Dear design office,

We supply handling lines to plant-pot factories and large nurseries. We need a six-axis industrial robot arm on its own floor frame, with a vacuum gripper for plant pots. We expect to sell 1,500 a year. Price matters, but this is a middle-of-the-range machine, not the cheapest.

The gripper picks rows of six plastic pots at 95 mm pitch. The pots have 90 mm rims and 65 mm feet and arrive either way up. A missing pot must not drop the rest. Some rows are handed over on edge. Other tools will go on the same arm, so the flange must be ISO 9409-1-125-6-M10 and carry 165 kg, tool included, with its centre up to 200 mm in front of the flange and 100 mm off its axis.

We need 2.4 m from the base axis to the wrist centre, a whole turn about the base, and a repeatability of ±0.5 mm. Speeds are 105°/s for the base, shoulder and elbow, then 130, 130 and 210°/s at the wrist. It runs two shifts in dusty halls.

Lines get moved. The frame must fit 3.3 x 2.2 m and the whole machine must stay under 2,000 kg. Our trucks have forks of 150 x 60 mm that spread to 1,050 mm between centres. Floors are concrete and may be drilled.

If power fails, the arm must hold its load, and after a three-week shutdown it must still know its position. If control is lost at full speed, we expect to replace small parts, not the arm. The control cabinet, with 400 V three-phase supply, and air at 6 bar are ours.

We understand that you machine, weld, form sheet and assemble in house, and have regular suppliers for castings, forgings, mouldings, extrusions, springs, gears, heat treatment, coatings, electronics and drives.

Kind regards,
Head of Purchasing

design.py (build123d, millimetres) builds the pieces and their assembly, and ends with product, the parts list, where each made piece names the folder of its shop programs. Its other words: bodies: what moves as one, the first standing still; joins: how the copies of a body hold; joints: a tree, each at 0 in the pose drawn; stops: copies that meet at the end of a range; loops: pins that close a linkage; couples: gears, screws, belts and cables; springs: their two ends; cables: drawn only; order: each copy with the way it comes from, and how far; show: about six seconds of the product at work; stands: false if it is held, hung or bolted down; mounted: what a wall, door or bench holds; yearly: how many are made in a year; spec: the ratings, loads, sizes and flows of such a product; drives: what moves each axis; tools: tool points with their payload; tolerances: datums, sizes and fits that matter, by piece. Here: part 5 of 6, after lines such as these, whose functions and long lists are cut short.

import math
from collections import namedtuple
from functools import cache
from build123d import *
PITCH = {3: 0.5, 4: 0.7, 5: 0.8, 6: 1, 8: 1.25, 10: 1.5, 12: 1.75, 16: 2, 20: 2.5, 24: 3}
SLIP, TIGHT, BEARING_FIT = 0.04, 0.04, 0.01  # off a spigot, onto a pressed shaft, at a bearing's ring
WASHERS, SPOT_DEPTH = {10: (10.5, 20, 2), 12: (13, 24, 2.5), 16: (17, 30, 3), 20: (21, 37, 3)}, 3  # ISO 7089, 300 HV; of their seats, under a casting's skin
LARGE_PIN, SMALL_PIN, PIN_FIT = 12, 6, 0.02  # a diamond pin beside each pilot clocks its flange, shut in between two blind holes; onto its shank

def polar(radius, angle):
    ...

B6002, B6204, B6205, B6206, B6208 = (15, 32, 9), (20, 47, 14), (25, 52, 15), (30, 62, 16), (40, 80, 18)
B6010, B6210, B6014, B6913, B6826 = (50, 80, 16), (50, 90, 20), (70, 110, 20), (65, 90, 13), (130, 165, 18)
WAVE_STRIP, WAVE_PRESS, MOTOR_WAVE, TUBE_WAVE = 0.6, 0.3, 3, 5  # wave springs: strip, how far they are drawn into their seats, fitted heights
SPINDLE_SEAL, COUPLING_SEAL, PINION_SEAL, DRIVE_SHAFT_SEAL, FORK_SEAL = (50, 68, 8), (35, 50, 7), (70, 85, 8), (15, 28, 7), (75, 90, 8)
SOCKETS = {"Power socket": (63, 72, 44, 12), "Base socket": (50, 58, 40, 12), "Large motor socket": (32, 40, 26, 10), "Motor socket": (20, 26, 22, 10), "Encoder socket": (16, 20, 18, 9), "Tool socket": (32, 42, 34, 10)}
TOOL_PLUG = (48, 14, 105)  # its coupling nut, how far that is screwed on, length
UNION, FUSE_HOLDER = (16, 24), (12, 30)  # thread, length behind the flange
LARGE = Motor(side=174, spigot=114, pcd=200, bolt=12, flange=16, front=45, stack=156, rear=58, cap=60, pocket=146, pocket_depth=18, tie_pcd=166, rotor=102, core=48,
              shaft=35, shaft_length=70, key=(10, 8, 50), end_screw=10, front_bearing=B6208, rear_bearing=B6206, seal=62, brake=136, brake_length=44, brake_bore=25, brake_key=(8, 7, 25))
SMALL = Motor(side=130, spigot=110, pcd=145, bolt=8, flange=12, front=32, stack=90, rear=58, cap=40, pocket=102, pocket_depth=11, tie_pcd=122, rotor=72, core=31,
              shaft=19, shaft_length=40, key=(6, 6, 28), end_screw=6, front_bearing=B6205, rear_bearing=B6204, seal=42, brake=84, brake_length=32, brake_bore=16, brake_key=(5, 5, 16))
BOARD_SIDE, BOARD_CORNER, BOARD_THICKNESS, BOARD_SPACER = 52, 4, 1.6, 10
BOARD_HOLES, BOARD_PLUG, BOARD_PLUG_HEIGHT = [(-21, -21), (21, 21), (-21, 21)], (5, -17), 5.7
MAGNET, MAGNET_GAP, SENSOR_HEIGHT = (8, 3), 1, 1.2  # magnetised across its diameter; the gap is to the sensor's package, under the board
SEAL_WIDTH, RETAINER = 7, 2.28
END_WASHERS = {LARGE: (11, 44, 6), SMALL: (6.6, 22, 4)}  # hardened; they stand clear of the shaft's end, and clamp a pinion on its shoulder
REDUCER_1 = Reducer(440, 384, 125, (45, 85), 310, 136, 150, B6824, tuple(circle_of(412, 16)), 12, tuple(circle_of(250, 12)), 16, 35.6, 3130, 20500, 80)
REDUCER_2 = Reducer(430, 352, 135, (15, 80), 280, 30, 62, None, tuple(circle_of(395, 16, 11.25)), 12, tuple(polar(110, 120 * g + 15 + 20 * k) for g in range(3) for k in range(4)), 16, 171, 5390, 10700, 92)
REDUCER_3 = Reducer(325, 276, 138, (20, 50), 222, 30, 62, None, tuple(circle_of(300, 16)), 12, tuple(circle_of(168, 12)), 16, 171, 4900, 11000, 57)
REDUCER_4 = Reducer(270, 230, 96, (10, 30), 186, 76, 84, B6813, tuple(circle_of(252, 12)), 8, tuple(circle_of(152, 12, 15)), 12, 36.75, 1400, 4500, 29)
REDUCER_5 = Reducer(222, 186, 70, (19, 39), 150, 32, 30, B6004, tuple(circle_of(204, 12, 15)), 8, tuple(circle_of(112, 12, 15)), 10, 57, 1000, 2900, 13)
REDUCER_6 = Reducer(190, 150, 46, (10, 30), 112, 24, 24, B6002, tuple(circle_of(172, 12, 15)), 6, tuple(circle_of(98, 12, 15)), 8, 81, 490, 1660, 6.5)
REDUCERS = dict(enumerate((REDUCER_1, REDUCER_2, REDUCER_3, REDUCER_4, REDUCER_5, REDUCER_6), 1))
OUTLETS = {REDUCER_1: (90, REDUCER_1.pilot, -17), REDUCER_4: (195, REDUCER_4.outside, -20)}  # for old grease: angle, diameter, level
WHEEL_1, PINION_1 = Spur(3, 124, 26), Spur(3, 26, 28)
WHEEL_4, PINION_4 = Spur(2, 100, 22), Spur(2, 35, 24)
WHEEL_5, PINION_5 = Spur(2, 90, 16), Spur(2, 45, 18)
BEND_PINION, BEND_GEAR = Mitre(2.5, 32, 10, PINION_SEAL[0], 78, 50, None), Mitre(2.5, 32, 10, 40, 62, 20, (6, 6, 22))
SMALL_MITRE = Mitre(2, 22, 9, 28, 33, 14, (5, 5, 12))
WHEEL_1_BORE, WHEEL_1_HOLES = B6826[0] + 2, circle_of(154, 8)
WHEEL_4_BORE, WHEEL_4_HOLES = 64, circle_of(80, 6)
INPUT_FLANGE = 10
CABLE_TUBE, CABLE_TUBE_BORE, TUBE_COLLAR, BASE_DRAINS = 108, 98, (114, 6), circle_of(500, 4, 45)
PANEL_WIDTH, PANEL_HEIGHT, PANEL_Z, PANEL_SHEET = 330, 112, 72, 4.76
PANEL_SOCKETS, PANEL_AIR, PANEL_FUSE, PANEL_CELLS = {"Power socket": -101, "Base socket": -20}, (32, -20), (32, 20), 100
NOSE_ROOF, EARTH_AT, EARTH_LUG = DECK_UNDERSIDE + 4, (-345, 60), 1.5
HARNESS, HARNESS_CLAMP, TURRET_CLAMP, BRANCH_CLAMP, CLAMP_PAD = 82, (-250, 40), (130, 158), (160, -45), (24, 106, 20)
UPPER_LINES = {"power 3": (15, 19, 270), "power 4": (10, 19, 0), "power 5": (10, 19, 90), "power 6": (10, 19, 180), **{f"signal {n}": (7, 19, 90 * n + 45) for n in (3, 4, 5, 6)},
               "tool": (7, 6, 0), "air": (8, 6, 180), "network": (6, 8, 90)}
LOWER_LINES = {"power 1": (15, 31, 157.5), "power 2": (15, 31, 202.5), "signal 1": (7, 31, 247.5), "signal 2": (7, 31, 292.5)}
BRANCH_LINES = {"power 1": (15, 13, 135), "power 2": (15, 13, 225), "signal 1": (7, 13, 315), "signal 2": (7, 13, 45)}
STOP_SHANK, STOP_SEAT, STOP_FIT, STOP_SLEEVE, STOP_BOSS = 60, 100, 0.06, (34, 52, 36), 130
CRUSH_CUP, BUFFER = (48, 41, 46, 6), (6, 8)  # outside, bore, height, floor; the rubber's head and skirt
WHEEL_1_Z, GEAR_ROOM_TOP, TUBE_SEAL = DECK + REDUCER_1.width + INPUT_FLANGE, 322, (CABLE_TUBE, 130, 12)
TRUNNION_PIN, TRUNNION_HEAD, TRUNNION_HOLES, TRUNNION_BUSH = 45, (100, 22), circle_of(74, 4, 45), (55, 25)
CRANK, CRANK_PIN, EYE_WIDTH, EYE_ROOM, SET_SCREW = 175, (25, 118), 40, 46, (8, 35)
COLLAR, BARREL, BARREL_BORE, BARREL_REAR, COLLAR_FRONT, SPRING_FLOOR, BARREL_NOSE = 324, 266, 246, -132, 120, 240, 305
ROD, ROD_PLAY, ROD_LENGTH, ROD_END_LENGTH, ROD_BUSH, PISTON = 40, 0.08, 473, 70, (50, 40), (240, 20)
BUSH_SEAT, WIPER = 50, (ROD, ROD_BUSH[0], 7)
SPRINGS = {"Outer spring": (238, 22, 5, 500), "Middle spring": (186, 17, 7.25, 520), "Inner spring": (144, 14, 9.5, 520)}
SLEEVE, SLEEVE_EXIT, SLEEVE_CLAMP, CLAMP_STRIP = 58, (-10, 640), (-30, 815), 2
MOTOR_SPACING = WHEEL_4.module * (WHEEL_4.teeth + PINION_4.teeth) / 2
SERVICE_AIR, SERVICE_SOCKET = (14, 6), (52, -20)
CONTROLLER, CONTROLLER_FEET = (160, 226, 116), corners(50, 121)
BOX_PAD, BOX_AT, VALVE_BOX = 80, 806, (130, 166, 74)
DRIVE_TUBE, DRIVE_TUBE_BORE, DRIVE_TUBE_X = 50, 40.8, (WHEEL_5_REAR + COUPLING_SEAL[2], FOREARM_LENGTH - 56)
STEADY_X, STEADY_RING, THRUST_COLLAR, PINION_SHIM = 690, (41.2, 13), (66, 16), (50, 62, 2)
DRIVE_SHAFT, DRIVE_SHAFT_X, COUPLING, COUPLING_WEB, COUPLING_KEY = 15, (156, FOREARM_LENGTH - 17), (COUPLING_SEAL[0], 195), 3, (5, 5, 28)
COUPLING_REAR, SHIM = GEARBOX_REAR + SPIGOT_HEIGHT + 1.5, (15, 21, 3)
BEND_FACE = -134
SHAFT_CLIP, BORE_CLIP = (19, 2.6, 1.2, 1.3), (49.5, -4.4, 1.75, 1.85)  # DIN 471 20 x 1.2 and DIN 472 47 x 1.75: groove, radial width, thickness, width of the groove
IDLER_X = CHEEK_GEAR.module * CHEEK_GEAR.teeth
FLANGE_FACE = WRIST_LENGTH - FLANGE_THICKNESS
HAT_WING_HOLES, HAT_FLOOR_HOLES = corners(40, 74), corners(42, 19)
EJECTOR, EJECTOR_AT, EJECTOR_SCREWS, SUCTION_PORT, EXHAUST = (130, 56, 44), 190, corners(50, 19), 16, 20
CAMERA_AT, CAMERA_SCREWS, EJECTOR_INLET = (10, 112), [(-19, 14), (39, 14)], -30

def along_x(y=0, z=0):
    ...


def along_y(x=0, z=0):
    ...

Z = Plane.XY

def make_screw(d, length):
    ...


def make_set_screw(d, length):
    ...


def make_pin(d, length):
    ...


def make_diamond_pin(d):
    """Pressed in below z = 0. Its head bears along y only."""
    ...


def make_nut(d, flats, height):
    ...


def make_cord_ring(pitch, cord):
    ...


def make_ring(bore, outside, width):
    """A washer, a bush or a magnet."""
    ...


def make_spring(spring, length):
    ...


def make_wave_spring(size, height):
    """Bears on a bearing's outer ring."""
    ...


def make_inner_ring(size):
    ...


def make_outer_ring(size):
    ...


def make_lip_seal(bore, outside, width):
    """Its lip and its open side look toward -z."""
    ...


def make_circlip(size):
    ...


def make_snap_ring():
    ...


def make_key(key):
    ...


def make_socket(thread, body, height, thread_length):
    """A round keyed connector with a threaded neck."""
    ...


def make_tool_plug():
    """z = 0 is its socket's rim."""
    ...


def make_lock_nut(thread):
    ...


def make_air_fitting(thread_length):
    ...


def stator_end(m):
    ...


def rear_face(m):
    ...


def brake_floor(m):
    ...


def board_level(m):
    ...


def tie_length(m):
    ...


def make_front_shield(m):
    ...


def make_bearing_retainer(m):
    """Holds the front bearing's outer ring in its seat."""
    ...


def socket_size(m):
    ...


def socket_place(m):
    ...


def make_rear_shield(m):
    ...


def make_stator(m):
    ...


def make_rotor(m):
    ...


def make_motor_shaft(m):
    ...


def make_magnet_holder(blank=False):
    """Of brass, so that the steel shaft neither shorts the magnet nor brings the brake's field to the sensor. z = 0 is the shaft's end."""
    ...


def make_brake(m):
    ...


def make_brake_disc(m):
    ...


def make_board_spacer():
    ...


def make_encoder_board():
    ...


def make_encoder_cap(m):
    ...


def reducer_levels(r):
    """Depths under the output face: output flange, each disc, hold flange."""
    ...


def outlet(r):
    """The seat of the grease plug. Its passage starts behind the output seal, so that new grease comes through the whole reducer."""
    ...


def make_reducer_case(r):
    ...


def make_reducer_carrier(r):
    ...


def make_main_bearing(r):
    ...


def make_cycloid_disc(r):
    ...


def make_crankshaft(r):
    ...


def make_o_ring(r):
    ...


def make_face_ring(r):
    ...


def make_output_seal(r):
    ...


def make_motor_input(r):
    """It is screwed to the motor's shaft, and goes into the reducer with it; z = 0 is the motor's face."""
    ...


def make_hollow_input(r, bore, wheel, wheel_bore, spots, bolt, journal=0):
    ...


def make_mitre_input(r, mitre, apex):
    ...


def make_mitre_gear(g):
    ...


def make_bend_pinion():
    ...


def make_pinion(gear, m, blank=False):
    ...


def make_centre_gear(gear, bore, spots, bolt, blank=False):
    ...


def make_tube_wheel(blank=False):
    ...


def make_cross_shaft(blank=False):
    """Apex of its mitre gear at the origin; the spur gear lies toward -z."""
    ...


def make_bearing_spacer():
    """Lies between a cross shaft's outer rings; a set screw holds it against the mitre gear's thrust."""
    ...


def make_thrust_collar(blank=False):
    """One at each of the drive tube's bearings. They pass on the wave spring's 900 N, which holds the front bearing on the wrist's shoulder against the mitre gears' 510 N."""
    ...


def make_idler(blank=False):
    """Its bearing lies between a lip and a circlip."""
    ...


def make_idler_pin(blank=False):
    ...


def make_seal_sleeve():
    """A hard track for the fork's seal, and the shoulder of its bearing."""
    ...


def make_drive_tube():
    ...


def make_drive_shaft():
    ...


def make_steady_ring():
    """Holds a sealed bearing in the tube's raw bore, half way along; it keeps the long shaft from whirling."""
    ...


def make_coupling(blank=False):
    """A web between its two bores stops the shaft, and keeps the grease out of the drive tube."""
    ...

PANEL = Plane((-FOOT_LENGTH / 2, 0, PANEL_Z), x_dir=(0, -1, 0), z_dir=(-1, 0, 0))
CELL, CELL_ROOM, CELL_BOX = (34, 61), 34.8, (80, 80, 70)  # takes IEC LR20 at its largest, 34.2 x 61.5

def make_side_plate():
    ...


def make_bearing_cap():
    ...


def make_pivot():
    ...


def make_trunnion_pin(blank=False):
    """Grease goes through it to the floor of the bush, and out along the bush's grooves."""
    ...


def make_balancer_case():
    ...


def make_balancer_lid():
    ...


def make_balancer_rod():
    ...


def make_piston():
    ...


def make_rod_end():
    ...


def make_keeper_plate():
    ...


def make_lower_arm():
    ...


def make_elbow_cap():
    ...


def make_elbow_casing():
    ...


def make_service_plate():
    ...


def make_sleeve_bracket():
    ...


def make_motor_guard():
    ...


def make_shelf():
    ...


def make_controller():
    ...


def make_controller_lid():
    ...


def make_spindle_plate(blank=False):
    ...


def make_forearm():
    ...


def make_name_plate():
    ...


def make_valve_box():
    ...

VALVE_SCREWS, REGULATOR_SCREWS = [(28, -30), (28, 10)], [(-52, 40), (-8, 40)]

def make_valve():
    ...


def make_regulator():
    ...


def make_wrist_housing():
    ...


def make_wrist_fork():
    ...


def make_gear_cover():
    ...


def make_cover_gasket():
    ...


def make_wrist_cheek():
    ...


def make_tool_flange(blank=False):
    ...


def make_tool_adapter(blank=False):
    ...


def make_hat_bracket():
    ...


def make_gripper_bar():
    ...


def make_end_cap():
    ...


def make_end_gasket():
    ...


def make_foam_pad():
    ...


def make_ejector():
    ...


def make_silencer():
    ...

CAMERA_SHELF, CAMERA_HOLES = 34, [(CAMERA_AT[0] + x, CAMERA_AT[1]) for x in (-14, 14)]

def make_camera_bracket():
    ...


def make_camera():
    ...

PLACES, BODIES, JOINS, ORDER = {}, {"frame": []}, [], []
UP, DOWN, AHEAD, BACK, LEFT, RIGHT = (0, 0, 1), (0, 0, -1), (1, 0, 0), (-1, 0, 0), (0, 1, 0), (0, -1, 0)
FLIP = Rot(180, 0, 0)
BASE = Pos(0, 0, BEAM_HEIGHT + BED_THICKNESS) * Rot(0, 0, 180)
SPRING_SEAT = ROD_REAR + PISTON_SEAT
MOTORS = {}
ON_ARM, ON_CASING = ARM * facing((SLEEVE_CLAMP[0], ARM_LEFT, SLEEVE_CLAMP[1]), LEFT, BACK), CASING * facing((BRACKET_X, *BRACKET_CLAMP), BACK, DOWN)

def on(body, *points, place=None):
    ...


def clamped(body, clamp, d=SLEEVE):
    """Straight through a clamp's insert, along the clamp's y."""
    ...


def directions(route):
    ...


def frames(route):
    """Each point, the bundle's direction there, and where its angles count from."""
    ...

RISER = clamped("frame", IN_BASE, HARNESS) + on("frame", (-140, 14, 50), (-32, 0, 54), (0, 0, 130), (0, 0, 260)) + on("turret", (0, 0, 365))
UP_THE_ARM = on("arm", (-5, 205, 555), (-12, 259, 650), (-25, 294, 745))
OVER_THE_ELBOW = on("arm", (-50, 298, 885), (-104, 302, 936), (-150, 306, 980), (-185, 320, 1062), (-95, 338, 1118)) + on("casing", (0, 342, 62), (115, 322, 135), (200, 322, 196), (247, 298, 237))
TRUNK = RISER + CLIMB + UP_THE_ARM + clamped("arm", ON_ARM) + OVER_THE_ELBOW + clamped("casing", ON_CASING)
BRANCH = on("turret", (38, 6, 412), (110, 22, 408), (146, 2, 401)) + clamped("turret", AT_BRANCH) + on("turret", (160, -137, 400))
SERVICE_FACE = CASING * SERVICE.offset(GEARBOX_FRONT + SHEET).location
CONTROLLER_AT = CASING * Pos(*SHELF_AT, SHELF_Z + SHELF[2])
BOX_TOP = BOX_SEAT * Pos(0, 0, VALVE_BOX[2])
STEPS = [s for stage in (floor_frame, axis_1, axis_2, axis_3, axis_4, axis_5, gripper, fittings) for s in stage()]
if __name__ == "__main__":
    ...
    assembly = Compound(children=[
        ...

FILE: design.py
        *[at * make_rotor(LARGE) for at in PLACES["Large rotor"]],  # Large rotor
        *[at * make_inner_ring(B6206) for at in PLACES["Bearing 6206 inner ring"]],  # Bearing 6206 inner ring
        *[at * make_outer_ring(B6206) for at in PLACES["Bearing 6206 outer ring"]],  # Bearing 6206 outer ring
        *[at * make_wave_spring(LARGE.rear_bearing, MOTOR_WAVE) for at in PLACES["Large wave spring"]],  # Large wave spring
        *[at * make_rear_shield(LARGE) for at in PLACES["Large rear shield"]],  # Large rear shield
        *[at * make_key(LARGE.brake_key) for at in PLACES["Large brake key"]],  # Large brake key
        *[at * make_brake(LARGE) for at in PLACES["Large brake"]],  # Large brake
        *[at * make_brake_disc(LARGE) for at in PLACES["Large brake disc"]],  # Large brake disc
        *[at * make_magnet_holder() for at in PLACES["Magnet holder"]],  # Magnet holder
        *[at * make_ring(0, *MAGNET) for at in PLACES["Encoder magnet"]],  # Encoder magnet
        *[at * make_board_spacer() for at in PLACES["Board spacer"]],  # Board spacer
        *[at * make_encoder_board() for at in PLACES["Encoder board"]],  # Encoder board
        *[at * make_encoder_cap(LARGE) for at in PLACES["Large encoder cap"]],  # Large encoder cap
        *[at * make_socket(*SOCKETS["Encoder socket"]) for at in PLACES["Encoder socket"]],  # Encoder socket
        *[at * make_socket(*SOCKETS["Large motor socket"]) for at in PLACES["Large motor socket"]],  # Large motor socket
        *[at * make_socket(*SOCKETS["Motor socket"]) for at in PLACES["Motor socket"]],  # Motor socket
        *[at * make_lip_seal(LARGE.front_bearing[0], LARGE.seal, SEAL_WIDTH) for at in PLACES["Large shaft seal"]],  # Large shaft seal
        *[at * make_cord_ring(123, 3) for at in PLACES["O-ring 120x3"]],  # O-ring 120x3
        *[at * make_key(LARGE.key) for at in PLACES["Large key"]],  # Large key
        PLACES["Pinion 1"][0] * make_pinion(PINION_1, LARGE),  # Pinion 1-1
        PLACES["Large end washer"][0] * make_ring(*END_WASHERS[LARGE]),  # Large end washer-1
        PLACES["Reducer 2 case"][0] * make_reducer_case(REDUCER_2),  # Reducer 2 case-1
        PLACES["Reducer 2 seal"][0] * make_output_seal(REDUCER_2),  # Reducer 2 seal-1
        PLACES["Reducer 2 O-ring"][0] * make_o_ring(REDUCER_2),  # Reducer 2 O-ring-1
        PLACES["Reducer 2 carrier"][0] * make_reducer_carrier(REDUCER_2),  # Reducer 2 carrier-1
        PLACES["Reducer 2 face ring"][0] * make_face_ring(REDUCER_2),  # Reducer 2 face ring-1
        *[at * make_main_bearing(REDUCER_2) for at in PLACES["Reducer 2 main bearing"]],  # Reducer 2 main bearing
        *[at * make_cycloid_disc(REDUCER_2) for at in PLACES["Reducer 2 disc"]],  # Reducer 2 disc
        *[at * make_crankshaft(REDUCER_2) for at in PLACES["Reducer 2 crankshaft"]],  # Reducer 2 crankshaft
        PLACES["Reducer 2 input gear"][0] * make_motor_input(REDUCER_2),  # Reducer 2 input gear-1
        PLACES["Lower arm"][0] * make_lower_arm(),  # Lower arm-1
        *[at * make_keeper_plate() for at in PLACES["Keeper plate"]],  # Keeper plate
        PLACES["Pivot"][0] * make_pivot(),  # Pivot-1
        PLACES["Balancer rod"][0] * make_balancer_rod(),  # Balancer rod-1
        PLACES["Piston"][0] * make_piston(),  # Piston-1
        PLACES["Balancer case"][0] * make_balancer_case(),  # Balancer case-1
        *[at * make_ring(TRUNNION_PIN, *TRUNNION_BUSH) for at in PLACES["Trunnion bush"]],  # Trunnion bush
        PLACES["Rod bush"][0] * make_ring(ROD, *ROD_BUSH),  # Rod bush-1
        PLACES["Rod wiper"][0] * make_lip_seal(*WIPER),  # Rod wiper-1
        PLACES["Outer spring"][0] * make_spring(SPRINGS["Outer spring"], SPRING_FLOOR - SPRING_SEAT),  # Outer spring-1
        PLACES["Middle spring"][0] * make_spring(SPRINGS["Middle spring"], SPRING_FLOOR - SPRING_SEAT),  # Middle spring-1
        PLACES["Inner spring"][0] * make_spring(SPRINGS["Inner spring"], SPRING_FLOOR - SPRING_SEAT),  # Inner spring-1
        PLACES["Balancer lid"][0] * make_balancer_lid(),  # Balancer lid-1
        PLACES["Rod end"][0] * make_rod_end(),  # Rod end-1
        PLACES["Crank pin"][0] * make_pin(CRANK_PIN[0] - SLIP, CRANK_PIN[1]),  # Crank pin-1
        *[at * make_set_screw(8, 35) for at in PLACES["Set screw M8x35"]],  # Set screw M8x35
        PLACES["Side plate"][0] * make_side_plate(),  # Side plate-1
        PLACES["Bearing 6014 inner ring"][0] * make_inner_ring(B6014),  # Bearing 6014 inner ring-1
        PLACES["Bearing 6014 outer ring"][0] * make_outer_ring(B6014),  # Bearing 6014 outer ring-1
        PLACES["Bearing cap"][0] * make_bearing_cap(),  # Bearing cap-1
        *[at * make_trunnion_pin() for at in PLACES["Trunnion pin"]],  # Trunnion pin
        PLACES["Elbow casing"][0] * make_elbow_casing(),  # Elbow casing-1
        PLACES["Reducer 3 case"][0] * make_reducer_case(REDUCER_3),  # Reducer 3 case-1
        PLACES["Reducer 3 seal"][0] * make_output_seal(REDUCER_3),  # Reducer 3 seal-1
        PLACES["Reducer 3 O-ring"][0] * make_o_ring(REDUCER_3),  # Reducer 3 O-ring-1
        PLACES["Reducer 3 carrier"][0] * make_reducer_carrier(REDUCER_3),  # Reducer 3 carrier-1
        PLACES["Reducer 3 face ring"][0] * make_face_ring(REDUCER_3),  # Reducer 3 face ring-1
        *[at * make_main_bearing(REDUCER_3) for at in PLACES["Reducer 3 main bearing"]],  # Reducer 3 main bearing
        *[at * make_cycloid_disc(REDUCER_3) for at in PLACES["Reducer 3 disc"]],  # Reducer 3 disc
        *[at * make_crankshaft(REDUCER_3) for at in PLACES["Reducer 3 crankshaft"]],  # Reducer 3 crankshaft
        PLACES["Reducer 3 input gear"][0] * make_motor_input(REDUCER_3),  # Reducer 3 input gear-1
        PLACES["Elbow cap"][0] * make_elbow_cap(),  # Elbow cap-1
        PLACES["Drive tube"][0] * make_drive_tube(),  # Drive tube-1
        PLACES["Steady ring"][0] * make_steady_ring(),  # Steady ring-1
        PLACES["Tube wheel"][0] * make_tube_wheel(),  # Tube wheel-1
        PLACES["Drive shaft"][0] * make_drive_shaft(),  # Drive shaft-1
        PLACES["Coupling"][0] * make_coupling(),  # Coupling-1
        PLACES["Reducer 4 case"][0] * make_reducer_case(REDUCER_4),  # Reducer 4 case-1
        PLACES["Reducer 4 seal"][0] * make_output_seal(REDUCER_4),  # Reducer 4 seal-1
        PLACES["Reducer 4 O-ring"][0] * make_o_ring(REDUCER_4),  # Reducer 4 O-ring-1
        PLACES["Reducer 4 carrier"][0] * make_reducer_carrier(REDUCER_4),  # Reducer 4 carrier-1
        PLACES["Reducer 4 face ring"][0] * make_face_ring(REDUCER_4),  # Reducer 4 face ring-1
        *[at * make_main_bearing(REDUCER_4) for at in PLACES["Reducer 4 main bearing"]],  # Reducer 4 main bearing
        *[at * make_cycloid_disc(REDUCER_4) for at in PLACES["Reducer 4 disc"]],  # Reducer 4 disc
        *[at * make_crankshaft(REDUCER_4) for at in PLACES["Reducer 4 crankshaft"]],  # Reducer 4 crankshaft
        PLACES["Reducer 4 input gear"][0] * make_hollow_input(REDUCER_4, DRIVE_TUBE + 4, WHEEL_4, WHEEL_4_BORE, WHEEL_4_HOLES, 6),  # Reducer 4 input gear-1
        *[at * make_inner_ring(REDUCER_4.input_bearing) for at in PLACES["Reducer 4 input inner ring"]],  # Reducer 4 input inner ring
        *[at * make_outer_ring(REDUCER_4.input_bearing) for at in PLACES["Reducer 4 input outer ring"]],  # Reducer 4 input outer ring
        PLACES["Centre gear 4"][0] * make_centre_gear(WHEEL_4, WHEEL_4_BORE, WHEEL_4_HOLES, 6),  # Centre gear 4-1
        PLACES["Spindle plate"][0] * make_spindle_plate(),  # Spindle plate-1
        PLACES["Spindle seal"][0] * make_lip_seal(*SPINDLE_SEAL),  # Spindle seal-1
        PLACES["Coupling seal"][0] * make_lip_seal(*COUPLING_SEAL),  # Coupling seal-1
        PLACES["Pinion seal"][0] * make_lip_seal(*PINION_SEAL),  # Pinion seal-1
        PLACES["Drive shaft seal"][0] * make_lip_seal(*DRIVE_SHAFT_SEAL),  # Drive shaft seal-1
        PLACES["Tube wave spring"][0] * make_wave_spring(B6010, TUBE_WAVE),  # Tube wave spring-1
        PLACES["Bearing 6010 inner ring"][0] * make_inner_ring(B6010),  # Bearing 6010 inner ring-1
        PLACES["Bearing 6010 outer ring"][0] * make_outer_ring(B6010),  # Bearing 6010 outer ring-1
        *[at * make_thrust_collar() for at in PLACES["Thrust collar"]],  # Thrust collar
        *[at * make_set_screw(8, 8) for at in PLACES["Set screw M8x8"]],  # Set screw M8x8
        PLACES["Bearing 6210 inner ring"][0] * make_inner_ring(B6210),  # Bearing 6210 inner ring-1
        PLACES["Bearing 6210 outer ring"][0] * make_outer_ring(B6210),  # Bearing 6210 outer ring-1
        PLACES["Pinion shim"][0] * make_ring(*PINION_SHIM),  # Pinion shim-1
        PLACES["Bend pinion"][0] * make_bend_pinion(),  # Bend pinion-1
        *[at * make_inner_ring(B6002) for at in PLACES["Bearing 6002 inner ring"]],  # Bearing 6002 inner ring
        *[at * make_outer_ring(B6002) for at in PLACES["Bearing 6002 outer ring"]],  # Bearing 6002 outer ring
        PLACES["Shim"][0] * make_ring(*SHIM),  # Shim-1
        *[at * make_mitre_gear(SMALL_MITRE) for at in PLACES["Small mitre gear"]],  # Small mitre gear
        PLACES["Forearm"][0] * make_forearm(),  # Forearm-1
        *[at * make_front_shield(SMALL) for at in PLACES["Small front shield"]],  # Small front shield
        *[at * make_inner_ring(B6205) for at in PLACES["Bearing 6205 inner ring"]],  # Bearing 6205 inner ring
        *[at * make_bearing_retainer(SMALL) for at in PLACES["Small bearing retainer"]],  # Small bearing retainer
        *[at * make_motor_shaft(SMALL) for at in PLACES["Small motor shaft"]],  # Small motor shaft
        *[at * make_stator(SMALL) for at in PLACES["Small stator"]],  # Small stator
        *[at * make_rotor(SMALL) for at in PLACES["Small rotor"]],  # Small rotor
        *[at * make_inner_ring(B6204) for at in PLACES["Bearing 6204 inner ring"]],  # Bearing 6204 inner ring
        *[at * make_outer_ring(B6204) for at in PLACES["Bearing 6204 outer ring"]],  # Bearing 6204 outer ring
        *[at * make_wave_spring(SMALL.rear_bearing, MOTOR_WAVE) for at in PLACES["Small wave spring"]],  # Small wave spring
        *[at * make_rear_shield(SMALL) for at in PLACES["Small rear shield"]],  # Small rear shield
        *[at * make_key(SMALL.brake_key) for at in PLACES["Small brake key"]],  # Small brake key
        *[at * make_brake(SMALL) for at in PLACES["Small brake"]],  # Small brake
        *[at * make_brake_disc(SMALL) for at in PLACES["Small brake disc"]],  # Small brake disc
        *[at * make_encoder_cap(SMALL) for at in PLACES["Small encoder cap"]],  # Small encoder cap
        *[at * make_lip_seal(SMALL.front_bearing[0], SMALL.seal, SEAL_WIDTH) for at in PLACES["Small shaft seal"]],  # Small shaft seal
        *[at * make_cord_ring(119, 3) for at in PLACES["O-ring 116x3"]],  # O-ring 116x3
        *[at * make_key(SMALL.key) for at in PLACES["Small key"]],  # Small key
        *[at * make_outer_ring(B6205) for at in PLACES["Bearing 6205 outer ring"]],  # Bearing 6205 outer ring
        PLACES["Pinion 4"][0] * make_pinion(PINION_4, SMALL),  # Pinion 4-1
        *[at * make_ring(*END_WASHERS[SMALL]) for at in PLACES["Small end washer"]],  # Small end washer
        PLACES["Pinion 5"][0] * make_pinion(PINION_5, SMALL),  # Pinion 5-1
        PLACES["Reducer 5 case"][0] * make_reducer_case(REDUCER_5),  # Reducer 5 case-1
        PLACES["Reducer 5 seal"][0] * make_output_seal(REDUCER_5),  # Reducer 5 seal-1
        PLACES["Reducer 5 O-ring"][0] * make_o_ring(REDUCER_5),  # Reducer 5 O-ring-1
        PLACES["Reducer 5 carrier"][0] * make_reducer_carrier(REDUCER_5),  # Reducer 5 carrier-1
        PLACES["Reducer 5 face ring"][0] * make_face_ring(REDUCER_5),  # Reducer 5 face ring-1
        *[at * make_main_bearing(REDUCER_5) for at in PLACES["Reducer 5 main bearing"]],  # Reducer 5 main bearing
        *[at * make_cycloid_disc(REDUCER_5) for at in PLACES["Reducer 5 disc"]],  # Reducer 5 disc
        *[at * make_crankshaft(REDUCER_5) for at in PLACES["Reducer 5 crankshaft"]],  # Reducer 5 crankshaft
        PLACES["Reducer 5 input gear"][0] * make_mitre_input(REDUCER_5, BEND_GEAR, BEND_FACE),  # Reducer 5 input gear-1
        *[at * make_inner_ring(REDUCER_5.input_bearing) for at in PLACES["Reducer 5 input inner ring"]],  # Reducer 5 input inner ring
        *[at * make_outer_ring(REDUCER_5.input_bearing) for at in PLACES["Reducer 5 input outer ring"]],  # Reducer 5 input outer ring
        PLACES["Bend gear"][0] * make_mitre_gear(BEND_GEAR),  # Bend gear-1
        PLACES["Reducer 6 case"][0] * make_reducer_case(REDUCER_6),  # Reducer 6 case-1
        PLACES["Reducer 6 seal"][0] * make_output_seal(REDUCER_6),  # Reducer 6 seal-1
        PLACES["Reducer 6 O-ring"][0] * make_o_ring(REDUCER_6),  # Reducer 6 O-ring-1
        PLACES["Reducer 6 carrier"][0] * make_reducer_carrier(REDUCER_6),  # Reducer 6 carrier-1
        PLACES["Reducer 6 face ring"][0] * make_face_ring(REDUCER_6),  # Reducer 6 face ring-1
        *[at * make_main_bearing(REDUCER_6) for at in PLACES["Reducer 6 main bearing"]],  # Reducer 6 main bearing
        *[at * make_cycloid_disc(REDUCER_6) for at in PLACES["Reducer 6 disc"]],  # Reducer 6 disc
        *[at * make_crankshaft(REDUCER_6) for at in PLACES["Reducer 6 crankshaft"]],  # Reducer 6 crankshaft
        PLACES["Reducer 6 input gear"][0] * make_mitre_input(REDUCER_6, SMALL_MITRE, 2 * IDLER_X - FLANGE_FACE),  # Reducer 6 input gear-1
        *[at * make_inner_ring(REDUCER_6.input_bearing) for at in PLACES["Reducer 6 input inner ring"]],  # Reducer 6 input inner ring
        *[at * make_outer_ring(REDUCER_6.input_bearing) for at in PLACES["Reducer 6 input outer ring"]],  # Reducer 6 input outer ring
        PLACES["Idler"][0] * make_idler(),  # Idler-1
        PLACES["Wrist housing"][0] * make_wrist_housing(),  # Wrist housing-1
        PLACES["Bearing 6913 inner ring"][0] * make_inner_ring(B6913),  # Bearing 6913 inner ring-1
        PLACES["Bearing 6913 outer ring"][0] * make_outer_ring(B6913),  # Bearing 6913 outer ring-1
        PLACES["Snap ring"][0] * make_snap_ring(),  # Snap ring-1
        *[at * make_cross_shaft() for at in PLACES["Cross shaft"]],  # Cross shaft
        *[at * make_bearing_spacer() for at in PLACES["Bearing spacer"]],  # Bearing spacer
        PLACES["Wrist fork"][0] * make_wrist_fork(),  # Wrist fork-1
        PLACES["Fork seal"][0] * make_lip_seal(*FORK_SEAL),  # Fork seal-1
        PLACES["Seal sleeve"][0] * make_seal_sleeve(),  # Seal sleeve-1
        PLACES["Wrist cheek"][0] * make_wrist_cheek(),  # Wrist cheek-1
        PLACES["Idler pin"][0] * make_idler_pin(),  # Idler pin-1
        PLACES["Bore circlip"][0] * make_circlip(BORE_CLIP),  # Bore circlip-1
        PLACES["Shaft circlip"][0] * make_circlip(SHAFT_CLIP),  # Shaft circlip-1
        PLACES["Cover gasket"][0] * make_cover_gasket(),  # Cover gasket-1
        PLACES["Gear cover"][0] * make_gear_cover(),  # Gear cover-1
        PLACES["Tool flange"][0] * make_tool_flange(),  # Tool flange-1
        PLACES["Camera bracket"][0] * make_camera_bracket(),  # Camera bracket-1
        PLACES["Camera"][0] * make_camera(),  # Camera-1
        PLACES["Gripper bar"][0] * make_gripper_bar(),  # Gripper bar-1
        *[at * make_end_gasket() for at in PLACES["End gasket"]],  # End gasket
        *[at * make_end_cap() for at in PLACES["End cap"]],  # End cap
        PLACES["Foam pad"][0] * make_foam_pad(),  # Foam pad-1
        PLACES["Ejector"][0] * make_ejector(),  # Ejector-1
        PLACES["Silencer"][0] * make_silencer(),  # Silencer-1
        PLACES["O-ring 20x2"][0] * make_cord_ring(22, 2),  # O-ring 20x2-1
        PLACES["Air fitting"][0] * make_air_fitting(8),  # Air fitting-1
        *[at * make_hat_bracket() for at in PLACES["Hat bracket"]],  # Hat bracket
        PLACES["Tool adapter"][0] * make_tool_adapter(),  # Tool adapter-1
        PLACES["Service plate"][0] * make_service_plate(),  # Service plate-1
        PLACES["Tool socket"][0] * make_socket(*SOCKETS["Tool socket"]),  # Tool socket-1
        PLACES["Lock nut M32"][0] * make_lock_nut(32),  # Lock nut M32-1
        PLACES["Tool plug"][0] * make_tool_plug(),  # Tool plug-1
        PLACES["Sleeve bracket"][0] * make_sleeve_bracket(),  # Sleeve bracket-1
        *[at * make_nut(6, 10, 5.2) for at in PLACES["Nut M6"]],  # Nut M6
        PLACES["Motor guard"][0] * make_motor_guard(),  # Motor guard-1
        PLACES["Shelf"][0] * make_shelf(),  # Shelf-1
        PLACES["Controller"][0] * make_controller(),  # Controller-1
        PLACES["Controller lid"][0] * make_controller_lid(),  # Controller lid-1
        PLACES["Name plate"][0] * make_name_plate(),  # Name plate-1

        PLACES["Valve box"][0] * make_valve_box(),  # Valve box-1
        PLACES["Valve"][0] * make_valve(),  # Valve-1
        PLACES["Regulator"][0] * make_regulator(),  # Regulator-1
        *[at * make_key(SMALL_MITRE.key) for at in PLACES["Key 5x5x12"]],  # Key 5x5x12
        PLACES["Key 5x5x28"][0] * make_key(COUPLING_KEY),  # Key 5x5x28-1
        PLACES["Key 6x6x22"][0] * make_key(BEND_GEAR.key),  # Key 6x6x22-1
        *[at * make_pin(6, 16) for at in PLACES["Dowel 6x16"]],  # Dowel 6x16
        PLACES["Dowel 10x24"][0] * make_pin(10, 24),  # Dowel 10x24-1
        PLACES["Dowel 12x24"][0] * make_pin(12, 24),  # Dowel 12x24-1
        *[at * make_pin(12, 40) for at in PLACES["Dowel 12x40"]],  # Dowel 12x40
        *[at * make_pin(12, 60) for at in PLACES["Dowel 12x60"]],  # Dowel 12x60
        *[at * make_diamond_pin(SMALL_PIN) for at in PLACES["Diamond pin 6"]],  # Diamond pin 6
        *[at * make_diamond_pin(LARGE_PIN) for at in PLACES["Diamond pin 12"]],  # Diamond pin 12
        *[at * make_ring(*WASHERS[10]) for at in PLACES["Washer M10"]],  # Washer M10
        *[at * make_ring(*WASHERS[12]) for at in PLACES["Washer M12"]],  # Washer M12
        *[at * make_ring(*WASHERS[16]) for at in PLACES["Washer M16"]],  # Washer M16
        *[at * make_ring(*WASHERS[20]) for at in PLACES["Washer M20"]],  # Washer M20
        *[at * make_screw(3, 6) for at in PLACES["Screw M3x6"]],  # Screw M3x6
        *[at * make_screw(3, 8) for at in PLACES["Screw M3x8"]],  # Screw M3x8
        *[at * make_screw(4, 10) for at in PLACES["Screw M4x10"]],  # Screw M4x10
        *[at * make_screw(4, 12) for at in PLACES["Screw M4x12"]],  # Screw M4x12
        *[at * make_screw(4, 40) for at in PLACES["Screw M4x40"]],  # Screw M4x40
        *[at * make_screw(4, 45) for at in PLACES["Screw M4x45"]],  # Screw M4x45
        *[at * make_screw(5, 12) for at in PLACES["Screw M5x12"]],  # Screw M5x12
        *[at * make_screw(5, 16) for at in PLACES["Screw M5x16"]],  # Screw M5x16
        *[at * make_screw(5, 25) for at in PLACES["Screw M5x25"]],  # Screw M5x25
        *[at * make_screw(5, 30) for at in PLACES["Screw M5x30"]],  # Screw M5x30
        *[at * make_screw(6, 12) for at in PLACES["Screw M6x12"]],  # Screw M6x12
        *[at * make_screw(6, 16) for at in PLACES["Screw M6x16"]],  # Screw M6x16
        *[at * make_screw(6, 20) for at in PLACES["Screw M6x20"]],  # Screw M6x20
        *[at * make_screw(6, 30) for at in PLACES["Screw M6x30"]],  # Screw M6x30
        *[at * make_screw(6, 160) for at in PLACES["Screw M6x160"]],  # Screw M6x160
        *[at * make_screw(6, 225) for at in PLACES["Screw M6x225"]],  # Screw M6x225
        *[at * make_screw(8, 20) for at in PLACES["Screw M8x20"]],  # Screw M8x20
        *[at * make_screw(8, 25) for at in PLACES["Screw M8x25"]],  # Screw M8x25
        *[at * make_screw(8, 30) for at in PLACES["Screw M8x30"]],  # Screw M8x30
        *[at * make_screw(8, 35) for at in PLACES["Screw M8x35"]],  # Screw M8x35
        *[at * make_screw(10, 30) for at in PLACES["Screw M10x30"]],  # Screw M10x30
        *[at * make_screw(10, 35) for at in PLACES["Screw M10x35"]],  # Screw M10x35
        *[at * make_screw(10, 55) for at in PLACES["Screw M10x55"]],  # Screw M10x55
        *[at * make_screw(12, 35) for at in PLACES["Screw M12x35"]],  # Screw M12x35
        *[at * make_screw(12, 40) for at in PLACES["Screw M12x40"]],  # Screw M12x40
        *[at * make_screw(12, 45) for at in PLACES["Screw M12x45"]],  # Screw M12x45
        *[at * make_screw(12, 50) for at in PLACES["Screw M12x50"]],  # Screw M12x50
        *[at * make_screw(12, 60) for at in PLACES["Screw M12x60"]],  # Screw M12x60
        *[at * make_screw(12, 75) for at in PLACES["Screw M12x75"]],  # Screw M12x75
        *[at * make_screw(16, 60) for at in PLACES["Screw M16x60"]],  # Screw M16x60
        *[at * make_screw(16, 75) for at in PLACES["Screw M16x75"]],  # Screw M16x75
        *[at * make_screw(16, 90) for at in PLACES["Screw M16x90"]],  # Screw M16x90
        PLACES["Screw M20x50"][0] * make_screw(20, 50),  # Screw M20x50-1
        *[at * make_screw(20, 55) for at in PLACES["Screw M20x55"]],  # Screw M20x55
    ])

# ---- Cables and hoses
DARK, PALE = "black rubber", "#cfccc0 plastic"


def cable(d, finish, route):
    return {"d": d, "finish": finish, "through": [[body, [round(v, 2) for v in point], [round(v, 3) for v in way]] for (body, point, *_), way in zip(route, directions(route))]}


def strand(route, radius, angle):
    """One cable's place in a bundle that follows the route."""
    u, v = polar(radius, angle)
    return [(body, point + side * u + way.cross(side) * v, *straight) for (body, point, *straight), way, side in frames(route)]


def from_socket(place, body, height, lead):
    return on(body, (0, 0, height + lead), (0, 0, height / 2), place=place)


def to_motor(number):
    m, case, _ = MOTORS[number]
    return from_socket(case * socket_place(m).location, "turret" if number < 3 else "casing", socket_size(m)[2], 14)


def to_encoder(number):
    m, case, _ = MOTORS[number]
    return from_socket(case * Pos(0, 0, rear_face(m) - m.cap) * FLIP, "turret" if number < 3 else "casing", SOCKETS["Encoder socket"][2], 12)


def from_panel(x, y, depth):
    """From the rear of what sits in the connector plate."""
    return on("frame", (x, y, PANEL_SHEET - depth), (x, y, PANEL_SHEET - depth - 30), place=BASE * PANEL.location)


POWER_START, SIGNAL_START = (from_panel(x, 0, SOCKETS[name][3]) for name, x in PANEL_SOCKETS.items())
OVER_GEARBOX = on("casing", (260, 207, 300), (254, 188, 344), (220, 156, 360), (150, 148, 361), (90, 146, 363))
DOWN_TO_APRON = on("casing", (62, 60, 372), (58, -150, 372), (58, -228, 300), (72, -218, 160), (102, -125, 72), (160, -90, 10))
ENDS = {
    1: (on("turret", (172, -196, 440), (166, -221, 535)), on("turret", (168, -186, 430), (180, -196, 520), (150, -215, 690), (70, -221, 790), (-14, -221, 778))),
    2: (on("turret", (160, -205, 410), (128, -345, 545), (132, -413, 645)), on("turret", (160, -215, 400), (185, -440, 520), (250, -556, 625), (296, -566, 664))),
    3: (on("casing", (-70, 175, 345), (-185, 130, 290), (-205, -40, 150), (-180, -218, 25)), on("casing", (-70, 190, 335), (-195, 145, 280), (-220, -40, 150), (-160, -334, 40), (-50, -399, 6), (-8, -396, 0))),
    **{number: (on("casing", (38, (y + 150) / 2, 374), (-6, y + 6, 372)), on("casing", (30, 170, 352), (-90, 160, 340), (-160, (y + 170) / 2, 315), (-170, y + 12, 268)))
       for number, y in ((4, MOTOR_SPACING), (5, -MOTOR_SPACING), (6, 0))},
}


def harness(start, line):
    """From the connector plate to the top of the gearbox, or for motors 1 and 2 to the back of the pedestal."""
    if line in LOWER_LINES:
        return start + strand(RISER, *LOWER_LINES[line][1:]) + strand(BRANCH, *BRANCH_LINES[line][1:])
    _, radius, angle = UPPER_LINES[line]
    return start + strand(TRUNK, radius, angle) + strand(OVER_GEARBOX, 0.4 * radius, angle)


def motor_cables(number):
    lines = zip((f"power {number}", f"signal {number}"), (POWER_START, SIGNAL_START), ENDS[number], (to_motor(number), to_encoder(number)))
    return [cable((UPPER_LINES | LOWER_LINES)[line][0], DARK, harness(start, line) + way + end) for line, start, way, end in lines]


def motor_leads(number):
    """Inside a motor: from its sockets to the winding, the brake and the encoder's plug."""
    m, case, _ = MOTORS[number]
    body, neck, floor = "turret" if number < 3 else "casing", m.side / 2 - socket_size(m)[3], stator_end(m) - m.pocket_depth
    hole, plug = m.brake / 2 - 6, board_level(m) - BOARD_THICKNESS - BOARD_PLUG_HEIGHT
    return [cable(4, DARK, on(body, (neck, 0, floor + 3), (m.pocket / 2 - 6, 0, floor + 5), place=case)),
            cable(2, DARK, on(body, (neck, 0, floor + 1.5), (hole + 7, 0, floor + 1.5), (hole, 0, floor - 6), (hole, 0, brake_floor(m) - 1), place=case)),
            cable(2.5, DARK, on(body, (0, 0, rear_face(m) - m.cap + SOCKETS["Encoder socket"][3]), (BOARD_PLUG[0] * 0.8, -BOARD_PLUG[1] * 0.8, plug - 7), (BOARD_PLUG[0], -BOARD_PLUG[1], plug), place=case))]


def at_service(at, *heights):
    return on("casing", *((*at, z) for z in heights), place=SERVICE_FACE)


def at_controller(x, z):
    return on("casing", *((x, CONTROLLER[1] / 2 + y, z) for y in (-10, 16)), place=CONTROLLER_AT)


def at_box(*points):
    return on("forearm", *points, place=BOX_TOP)


def coil(centre, d, start, normal, rise=14):
    """One loose turn on the forearm, from an angle round to the same; without a tilt, 0 is ahead and 90 to the left."""
    plane = Plane(centre, x_dir=AHEAD, z_dir=normal)
    return on("forearm", *(tuple(plane.from_local_coords((*polar(d / 2, start + 45 * k), rise * k / 8))) for k in range(9)))


def tie(route, k):
    """Round the sleeve, at a point of its route."""
    body, middle = route[k]
    plane = Plane(middle, z_dir=directions(route)[k])
    return cable(4, PALE, [(body, plane.from_local_coords(polar(SLEEVE / 2 + 1, 45 * n))) for n in range(9)])


FUSE_END = from_panel(*PANEL_FUSE, FUSE_HOLDER[1])
DOWN_THE_WRIST = on("forearm", (1150, 138, 28), (1219, 150, 22)) + on("wrist", (8, 146, 80), (70, 75, 112), (185, 25, 125))
CABLES = [
    *(each for number in range(1, 7) for each in motor_cables(number) + motor_leads(number)),
    *(cable(SLEEVE, "#2c2a22 rubber", route) for route in (UP_THE_ARM + clamped("arm", ON_ARM)[:1], clamped("arm", ON_ARM)[1:] + OVER_THE_ELBOW + clamped("casing", ON_CASING)[:1])),
    tie(OVER_THE_ELBOW, 1),
    # tool current and air, up to the elbow
    cable(7, DARK, harness(SIGNAL_START, "tool") + strand(DOWN_TO_APRON, 6, 0) + on("casing", (198, -36, -38)) + at_service(SERVICE_SOCKET, -28, -SOCKETS["Tool socket"][3])),
    cable(8, "black plastic", harness(from_panel(*PANEL_AIR, 8), "air") + strand(DOWN_TO_APRON, 6, 180) + at_service(SERVICE_AIR, -44, -8)),
    # the cells: plus through the fuse, minus straight to the encoders' socket
    cable(2, "#b3202a plastic", from_panel(PANEL_CELLS, 2, -2) + FUSE_END[::-1]),
    cable(2, "#b3202a plastic", FUSE_END + SIGNAL_START[::-1]),
    cable(2, DARK, from_panel(PANEL_CELLS, -2, -2) + on("frame", (30, 0, -62), place=BASE * PANEL.location) + SIGNAL_START[::-1]),
    # protective earth, from the power socket to the base's own screw
    cable(5, "#8fb52a plastic", POWER_START[:1] + on("frame", (-368, 112, 78), (-350, 122, 96), (EARTH_AT[0], 106, 108), (EARTH_AT[0], EARTH_AT[1] + 22, NOSE_ROOF - 3.5))),
    # the vision controller's network line
    cable(6, PALE, harness(SIGNAL_START, "network")[:-len(OVER_GEARBOX) - 5] + on("casing", (-20, 290, 150), (-45, 250, 255), (87, 235, 388), (187, 170, 474)) + at_controller(20, 95)[::-1]),
    # tool cable, from the elbow to the junction box; its slack hangs on the right
    cable(8, PALE, at_service(SERVICE_SOCKET, SOCKETS["Tool socket"][2] + TOOL_PLUG[2], 175) + on("casing", (480, -10, -78), (555, -30, -55), (565, -60, 20), (490, -110, 95))
          + on("forearm", (440, -130, -60)) + coil((560, -112, -10), 150, 90, RIGHT, -14) + on("forearm", (650, -55, 122)) + at_box((-105, -30, -40), (-VALVE_BOX[0] / 2, -30, -40))),
    # 24 V, from the box to the controller and the valve
    cable(7, PALE, at_box((-VALVE_BOX[0] / 2, 30, -40), (-100, 45, -42)) + on("forearm", (735, 100, 105), (838, 108, 60), (876, 126, -30), (925, 130, -82), (968, 134, -60), (965, 134, 20), (925, 118, 78), (850, 106, 94), (745, 104, 86), (680, 75, 100), (610, 55, 105),
                                                                                (520, 70, 105), (470, 20, 128), (520, -20, 135), (560, 40, 122), (470, 100, 135), (340, 128, 175)) + at_controller(45, 55)[::-1]),
    # a capped spare line from the box, which hangs beside the wrist's flange
    cable(6, PALE, at_box((VALVE_BOX[0] / 2, 50, -55), (90, 75, -68)) + on("forearm", (950, 128, 78), (988, 142, 15), (1017, 138, -82), (1055, 132, -181), (1096, 130, -258), (1138, 130, -296))),
    cable(4, DARK, at_box((28, -66, 40), (28, -85, 38), (28, -108, 0), (28, -102, -32), (28, -VALVE_BOX[1] / 2, -38))),
    # camera cable, with its slack for the wrist
    cable(11, PALE, at_controller(-45, 35) + on("casing", (229, 135, 400)) + on("forearm", (341, 145, 121), (473, 122, 104), (568, 102, 101), (693, 104, 88), (803, 118, 39), (939, 140, 15), (1069, 137, 35), (1141, 110, 88), (1121, 60, 130),
                                                                                  (1018, 0, 135), (960, -80, 118)) + coil((1040, -136, 5), 190, 90, LEFT) + on("forearm", (1130, -85, 115), (1240, -40, 150)) + on("wrist", (20, -5, 135), (150, 0, 150))
          + on("flange", (CAMERA_AT[0], CAMERA_AT[1] + 14, -95), (*CAMERA_AT, -55), (*CAMERA_AT, CAMERA_SHELF - 62))),
    # air, from the elbow through regulator and valve to the ejector
    cable(8, "black plastic", at_service(SERVICE_AIR, 0, 45) + on("casing", (400, -36, -12), (490, -70, 50)) + on("forearm", (540, -135, -110), (590, -145, 0)) + coil((680, -135, 0), 160, 100, RIGHT, -14)
          + on("forearm", (670, -60, 170)) + at_box((-125, 30, 22), (-85, 40, 16), (-58, 40, 16))),
    cable(8, "black plastic", at_box((-2, 40, 16), (18, 52, 16), (40, 66, 18), (52, 52, 18), (39, 26, 16))),
    cable(8, "black plastic", at_box((39, -10, 16), (62, -8, 14), (105, 20, -25)) + coil((1020, 62, 112), 190, -120, (0, 0.45, 1), 12) + on("forearm", (1085, 20, 150), (1125, 100, 85)) + DOWN_THE_WRIST
          + on("flange", (110, 105, -62), (EJECTOR_AT + EJECTOR_INLET - 4, 85, -28), (EJECTOR_AT + EJECTOR_INLET, EJECTOR[1] / 2 + 26, -EJECTOR[2] / 2), (EJECTOR_AT + EJECTOR_INLET, EJECTOR[1] / 2 + 10, -EJECTOR[2] / 2))),
]

# ---- Pieces
BLUE, GREY, BLACK, STEEL = "#3c78b4 paint", "#3a3f45 paint", "#1c1c1e paint", "steel"
IRON, ALLOY, MILD, GEAR_STEEL = "ductile iron", "aluminium A356", "mild steel S235", "case-hardening steel 16MnCr5"


def made(material, finish, *names):
    return {name: {"folder": name.lower().replace(" ", "_"), "material": material, "finish": finish} for name in names}


def bought(what, finish, grams=None, *threads, **more):
    return {"bought": what, "finish": finish, **({"grams": round(grams)} if grams else {}), **({"threads": sum(threads, [])} if threads else {}), **more}


def thread(d, z0, z1, spots=((0, 0),), male=False, pitch=None, plane=Z):
    ends = lambda at, z: [round(v, 3) for v in plane.from_local_coords((*at, z))]
    return [{"male": male, "d": d, "pitch": pitch or PITCH[d], "from": ends(at, z0), "to": ends(at, z1)} for at in spots]


def motor_pieces(size, m, name, kg, brake, brake_kg, preload):
    floor = brake_floor(m) - m.brake_length
    return {
        **made(ALLOY, BLACK, f"{size} front shield", f"{size} rear shield"), **made("steel C45", STEEL, f"{size} motor shaft"), **made("PC-ABS", "#b3202a plastic", f"{size} encoder cap"),
        **made(MILD, "blackened steel", f"{size} bearing retainer"),
        f"{size} stator": bought(name, BLACK, 700 * kg), f"{size} rotor": bought(name, STEEL, 300 * kg),
        f"{size} brake": bought(brake, "blackened steel", 900 * brake_kg, thread(3, floor, floor + 7, BOARD_HOLES)), f"{size} brake disc": bought(brake, STEEL, 100 * brake_kg),
        f"{size} shaft seal": bought(f"radial lip seal {m.front_bearing[0]} x {m.seal} x {SEAL_WIDTH}", "black rubber", material="rubber FKM"),
        **{f"{size} {name}": bought("parallel key DIN 6885 A {} x {} x {}".format(*key), STEEL, material="steel C45") for name, key in (("key", m.key), ("brake key", m.brake_key))},
        f"{size} end washer": bought("hardened thick washer {} x {} x {}, 45 HRC".format(*END_WASHERS[m]), "blackened steel", material="steel C45"),
        f"{size} wave spring": bought(f"wave spring for a ball bearing of {m.rear_bearing[1]} mm, {preload} N at {MOTOR_WAVE} mm", STEEL, material="spring steel", flexible=True),
    }


def reducer_pieces(axis, finish, input_threads=()):
    r = REDUCERS[axis]
    name, flange = f"two-stage cycloidal reducer with main bearings, {r.outside} mm, ratio {r.ratio}, {r.torque} N m, tilting moment {r.tilt} N m", reducer_levels(r)[0]
    case = [thread(r.case_bolt, -r.flange[1], 25 - r.flange[1], r.case_holes)] if r is REDUCER_2 else [thread(10, 0, -10, pitch=1, plane=outlet(r))] if r in OUTLETS else []
    inner = bought(name, STEEL, material=GEAR_STEEL)
    parts = {"case": bought(name, finish, 370 * r.kg, *case), "carrier": bought(name, finish, 280 * r.kg, thread(r.output_bolt, 0, 1 - flange, r.output_holes)),
             "main bearing": inner, "disc": inner, "crankshaft": inner, "input gear": bought(name, STEEL, None, *input_threads, material=GEAR_STEEL),
             **{f"input {ring} ring": inner for ring in ("inner", "outer") if r.input_bearing},
             **{part: bought(name, "black rubber", material="rubber NBR") for part in ("seal", "O-ring", "face ring")}}
    return {f"Reducer {axis} {part}": facts for part, facts in parts.items()}


def centre_gear_threads(r, spots, bolt):
    return [thread(bolt, -r.width - INPUT_FLANGE, -r.width - 1, spots)]


def exhaust_thread(length, male=False):
    return thread(EXHAUST, EJECTOR[0] / 2, EJECTOR[0] / 2 - length, male=male, pitch=1.5, plane=along_x(0, -EJECTOR[2] / 2))


def plug_thread(rim, male=False):
    return thread(SOCKETS["Tool socket"][1], rim, rim - TOOL_PLUG[1] - 2 * male, male=male, pitch=1.5)


def standard_piece(name):
    if name.startswith("Bearing"):
        return bought(f"deep groove ball bearing {name.split()[1]} 2RS", STEEL, material="bearing steel 100Cr6")
    kind, size = name.rsplit(" ", 1)
    grade = " 12.9" if kind == "Screw" and int(size[1:].split("x")[0]) >= 6 else ""
    return {"bought": f"{STANDARDS[kind]} {size}{grade}", **({"finish": "blackened steel"} if kind.lower().endswith("screw") else {})}


STANDARDS = {"Screw": "ISO4762", "Set screw": "ISO4026", "Dowel": "ISO2338", "Nut": "ISO4032", "O-ring": "ORING"}
EJECTOR_UNIT = "multi-stage vacuum ejector with silencer, 6 bar, 360 l/min"
SOCKET_POLES = ("630 V, 12 poles of 60 A and 24 of 25 A", "56 poles, 30 V 5 A", "6 poles, 630 V 60 A", "6 poles, 630 V 30 A", "8 poles, 30 V 2 A", "12 poles, 30 V 5 A")
PIECES = {
    **made(MILD, GREY, "Cross beam", "Anchor post", "Side beam", "Outrigger", "Stub", "Bed plate", "Fork pocket", "Connector plate"),
    **made(IRON, GREY, "Base"),
    **made(IRON, BLUE, "Turret", "Side plate", "Balancer case", "Lower arm"),
    **made(ALLOY, BLUE, "Elbow casing", "Forearm", "Wrist housing", "Wrist fork", "Wrist cheek"),
    **made(MILD, BLUE, "Balancer lid", "Service plate", "Sleeve bracket", "Motor guard", "Gear cover", "Keeper plate"),
    **made("steel C45", BLUE, "Spindle plate"),
    **made("steel C45", "blackened steel", "Bearing cap", "Trunnion pin", "Pivot", "Piston", "Idler pin", "Bearing spacer", "Thrust collar"),
    **made("steel C45", STEEL, "Drive tube", "Coupling"),
    **made("alloy steel 42CrMo4", "blackened steel", "Tool flange", "Stop pin", "Long stop pin", "Stop dog"),
    **made("structural steel S355", STEEL, "Cable tube"),
    **made("structural steel S355", "blackened steel", "Crush cup", "Dog plate"),
    **made("hardened shaft steel", STEEL, "Drive shaft"),
    **made("steel C45", "chrome", "Balancer rod"),
    **made(GEAR_STEEL, STEEL, "Pinion 1", "Pinion 4", "Pinion 5", "Centre gear 1", "Centre gear 4", "Tube wheel", "Cross shaft", "Idler", "Seal sleeve"),
    **made("brass C360", "brass", "Magnet holder"),
    **made("spring steel", "blackened steel", *SPRINGS),
    **made("PC-ABS", "#2f6aa6 plastic", "Elbow cap"),
    **made("PC-ABS", "#3c9a2e plastic", "End cap"),
    **made("aluminium 6061-T6", "black anodised aluminium", "Tool adapter"),
    **made("aluminium 6063-T6", "aluminium", "Gripper bar", "Hat bracket"),
    **made("aluminium 5052-H32", "aluminium", "Shelf", "Camera bracket"),
    **made("aluminium 5052-H32", "#e0b020 paint", "Name plate"),
    **made("foam", "black foam", "Foam pad"),
    **made("rubber NBR", "black rubber", "Cover gasket", "End gasket", "Harness insert", "Sleeve insert", "Branch insert"),
    **made("FR4", "green", "Encoder board"),
    **motor_pieces("Large", LARGE, "frameless AC servomotor 174 mm, 400 V, 36 N m, 3000 rpm", 23, "spring-applied brake 90 V, 80 N m", 4, 250),
    **motor_pieces("Small", SMALL, "frameless AC servomotor 130 mm, 400 V, 11.5 N m, 4000 rpm", 7.5, "spring-applied brake 90 V, 12 N m", 1.1, 160),
    **reducer_pieces(1, GREY, centre_gear_threads(REDUCER_1, WHEEL_1_HOLES, 8)), **reducer_pieces(2, BLUE), **reducer_pieces(3, BLUE),
    **reducer_pieces(4, GREY, centre_gear_threads(REDUCER_4, WHEEL_4_HOLES, 6)), **reducer_pieces(5, BLUE), **reducer_pieces(6, BLACK),
    **{name: standard_piece(name) for name in PLACES if name.rsplit(" ", 1)[0] in STANDARDS or name.startswith("Bearing 6")},
    **{name: bought(f"round keyed connector M{size[0]}, {poles}", "nickel", None, thread(size[0], 0, -size[3], male=True, pitch=1.5), *[plug_thread(size[2], True)] * (name == "Tool socket"), material="zinc")
       for (name, size), poles in zip(SOCKETS.items(), SOCKET_POLES)},
    "Tool plug": bought("round keyed cable plug with gland, 12 poles, 30 V 5 A", "nickel", 190, plug_thread(0)),
    **{f"Lock nut M{d}": bought(f"lock nut M{d} x 1.5", "nickel", None, thread(d, 0, 4, pitch=1.5), material="brass C360") for d in (12, 16, 32, 50, 63)},
    **{f"Screw M6x{length}": bought(f"hexagon socket tie bolt M6 x {length}, 10.9", "blackened steel", 0.23 * length, thread(6, 30 - length, -length, male=True)) for length in map(tie_length, (LARGE, SMALL))},
    **{name: bought("pack of shim rings DIN 988 {} x {}, {} thick".format(*size), STEEL, material="spring steel") for name, size in (("Shim", SHIM), ("Pinion shim", PINION_SHIM))},
    **{f"Diamond pin {d}": bought(f"hardened diamond locating pin {d} x {2 * d}", STEEL, material="bearing steel 100Cr6") for d in (SMALL_PIN, LARGE_PIN)},
    **{f"Washer M{d}": bought(f"hardened washer ISO 7089 M{d}, 300 HV", STEEL, material="steel C45") for d in WASHERS},
    **{name: bought(f"parallel key DIN 6885 A {name[4:].replace('x', ' x ')}", STEEL, material="steel C45") for name in PLACES if name.startswith("Key ")},
    **{name: bought(f"circlip {size}", "blackened steel", material="spring steel", flexible=True) for name, size in (("Shaft circlip", "DIN 471 20 x 1.2"), ("Bore circlip", "DIN 472 47 x 1.75"))},
    "Snap ring": bought("snap ring for shafts SW 65 x 1.5", "blackened steel", material="spring steel", flexible=True),
    **{name: bought("radial lip seal {} x {} x {}".format(*size), "black rubber", material="rubber FKM")
       for name, size in (("Spindle seal", SPINDLE_SEAL), ("Coupling seal", COUPLING_SEAL), ("Pinion seal", PINION_SEAL), ("Drive shaft seal", DRIVE_SHAFT_SEAL), ("Fork seal", FORK_SEAL))},
    **{name: bought("self-lubricating bronze bush with graphite plugs and grease grooves, {} x {} x {}".format(bore, *size), "bronze", material="phosphor bronze")
       for name, bore, size in (("Trunnion bush", TRUNNION_PIN, TRUNNION_BUSH), ("Rod bush", ROD, ROD_BUSH))},
    "Rod wiper": bought("rod wiper {} x {} x {}".format(*WIPER), "black rubber", material="rubber NBR"),
    "Stop sleeve": bought("hard rubber sleeve {} x {} x {}".format(*STOP_SLEEVE), "black rubber", material="rubber NBR"),
    "Steady ring": bought("rubber damping ring for a ball bearing 6002", "black rubber", material="rubber NBR"),
    "Tube wave spring": bought(f"nested wave spring for a ball bearing of {B6010[1]} mm, 900 N at {TUBE_WAVE} mm, 300 N/mm", STEEL, material="spring steel", flexible=True),
    "Encoder magnet": {"bought": "MAGNET 8x3"},
    "Board spacer": bought(f"hexagon spacer M3 x {BOARD_SPACER}, male and female", "brass", None, thread(3, 0, -5, male=True), thread(3, BOARD_SPACER, BOARD_SPACER - 6), material="brass C360"),
    "Bend pinion": bought("hardened mitre gear, module 2.5, 32 teeth, bore 50, hub ground for a seal", STEEL, material=GEAR_STEEL),
    "Bend gear": bought("hardened mitre gear, module 2.5, 32 teeth, bore 20 H6 with keyway", STEEL, material=GEAR_STEEL),
    "Small mitre gear": bought("hardened mitre gear, module 2, 22 teeth, bore 14 H6 with keyway", STEEL, material=GEAR_STEEL),
    "Tube seal": bought("radial lip seal {} x {} x {}".format(*TUBE_SEAL), "black rubber", material="rubber NBR"),
    "Crank pin": bought("hardened and ground pin {} f7 x {}".format(*CRANK_PIN), STEEL, material="bearing steel 100Cr6"),
    "Rod end": bought("rod end with sealed needle bearing, greased for life, M24, bore 25", STEEL, 1300, thread(24, -ROD_END_LENGTH, -ROD_END_LENGTH - 35, male=True, plane=along_x())),
    "Buffer": bought("push-in rubber buffer cap for a tube {} x {}".format(*CRUSH_CUP), "#6a4a48 rubber", material="rubber NBR"),
    "Tube bush": bought(f"push-in insulating bush for a conduit of {CABLE_TUBE_BORE} mm bore", "black plastic", material="TPU"),
    "Grease nipple": bought("grease nipple DIN 71412 M10 x 1", "zinc steel", 5, thread(10, 0, -6, male=True, pitch=1)),
    "Grease plug": bought("screw plug DIN 908 M10 x 1", "zinc steel", 7, thread(10, 0, -8, male=True, pitch=1)),
    "Air fitting": bought("push-in fitting M12 x 1 for 8 mm hose", "nickel", 20, thread(12, 0, -8, male=True, pitch=1)),
    "Bulkhead union": bought("push-in bulkhead union M16 x 1.5 for 8 mm hose", "nickel", 35, thread(UNION[0], 0, -UNION[1], male=True, pitch=1.5)),
    "Fuse holder": bought("panel fuse holder 5 x 20 with a 0.5 A fuse", "black plastic", 8, thread(FUSE_HOLDER[0], 0, -12, male=True, pitch=1.5)),
    "Earth lug": bought("toothed crimp lug M6 for 6 mm2", "nickel", material="copper"),
    "Battery box": bought("battery holder for four D cells in two strings, 3 V", "black plastic", 110, thread(4, CELL_BOX[2] - 3, CELL_BOX[2] - 14), material="ABS"),
    "Battery lid": bought("screwed lid of the battery holder", "black plastic", 25, material="ABS"),
    "D cell": bought("alkaline cell LR20, 1.5 V", "nickel", 140),
    **{name: bought(f"saddle clamp for {d} mm conduit", "zinc steel", d, material=MILD) for name, d in (("Sleeve clamp", SLEEVE), ("Harness clamp", HARNESS))},
    "Controller": bought("vision controller 24 V 30 W", "#e8ecee paint", 2300),
    "Controller lid": bought("vision controller 24 V 30 W", "#a01828 paint", 200),
    "Valve box": bought("junction box with terminals and fuse, 24 V 2 A", "#e4e6e2 plastic", 600, thread(8, 0, 22, HAT_WING_HOLES), thread(4, VALVE_BOX[2], VALVE_BOX[2] - 10, VALVE_SCREWS + REGULATOR_SCREWS)),
    "Valve": bought("3/2 solenoid valve 24 V 2 W, open without current", "aluminium", 220),
    "Regulator": bought("pressure regulator with gauge, 0 to 8 bar", "#8a949c paint", 260),
    "Ejector": bought(EJECTOR_UNIT, "aluminium", 620, thread(12, EJECTOR[1] / 2, EJECTOR[1] / 2 - 10, pitch=1, plane=along_y(EJECTOR_INLET, -EJECTOR[2] / 2)), exhaust_thread(10)),
    "Silencer": bought(EJECTOR_UNIT, "black plastic", 40, exhaust_thread(8, male=True)),
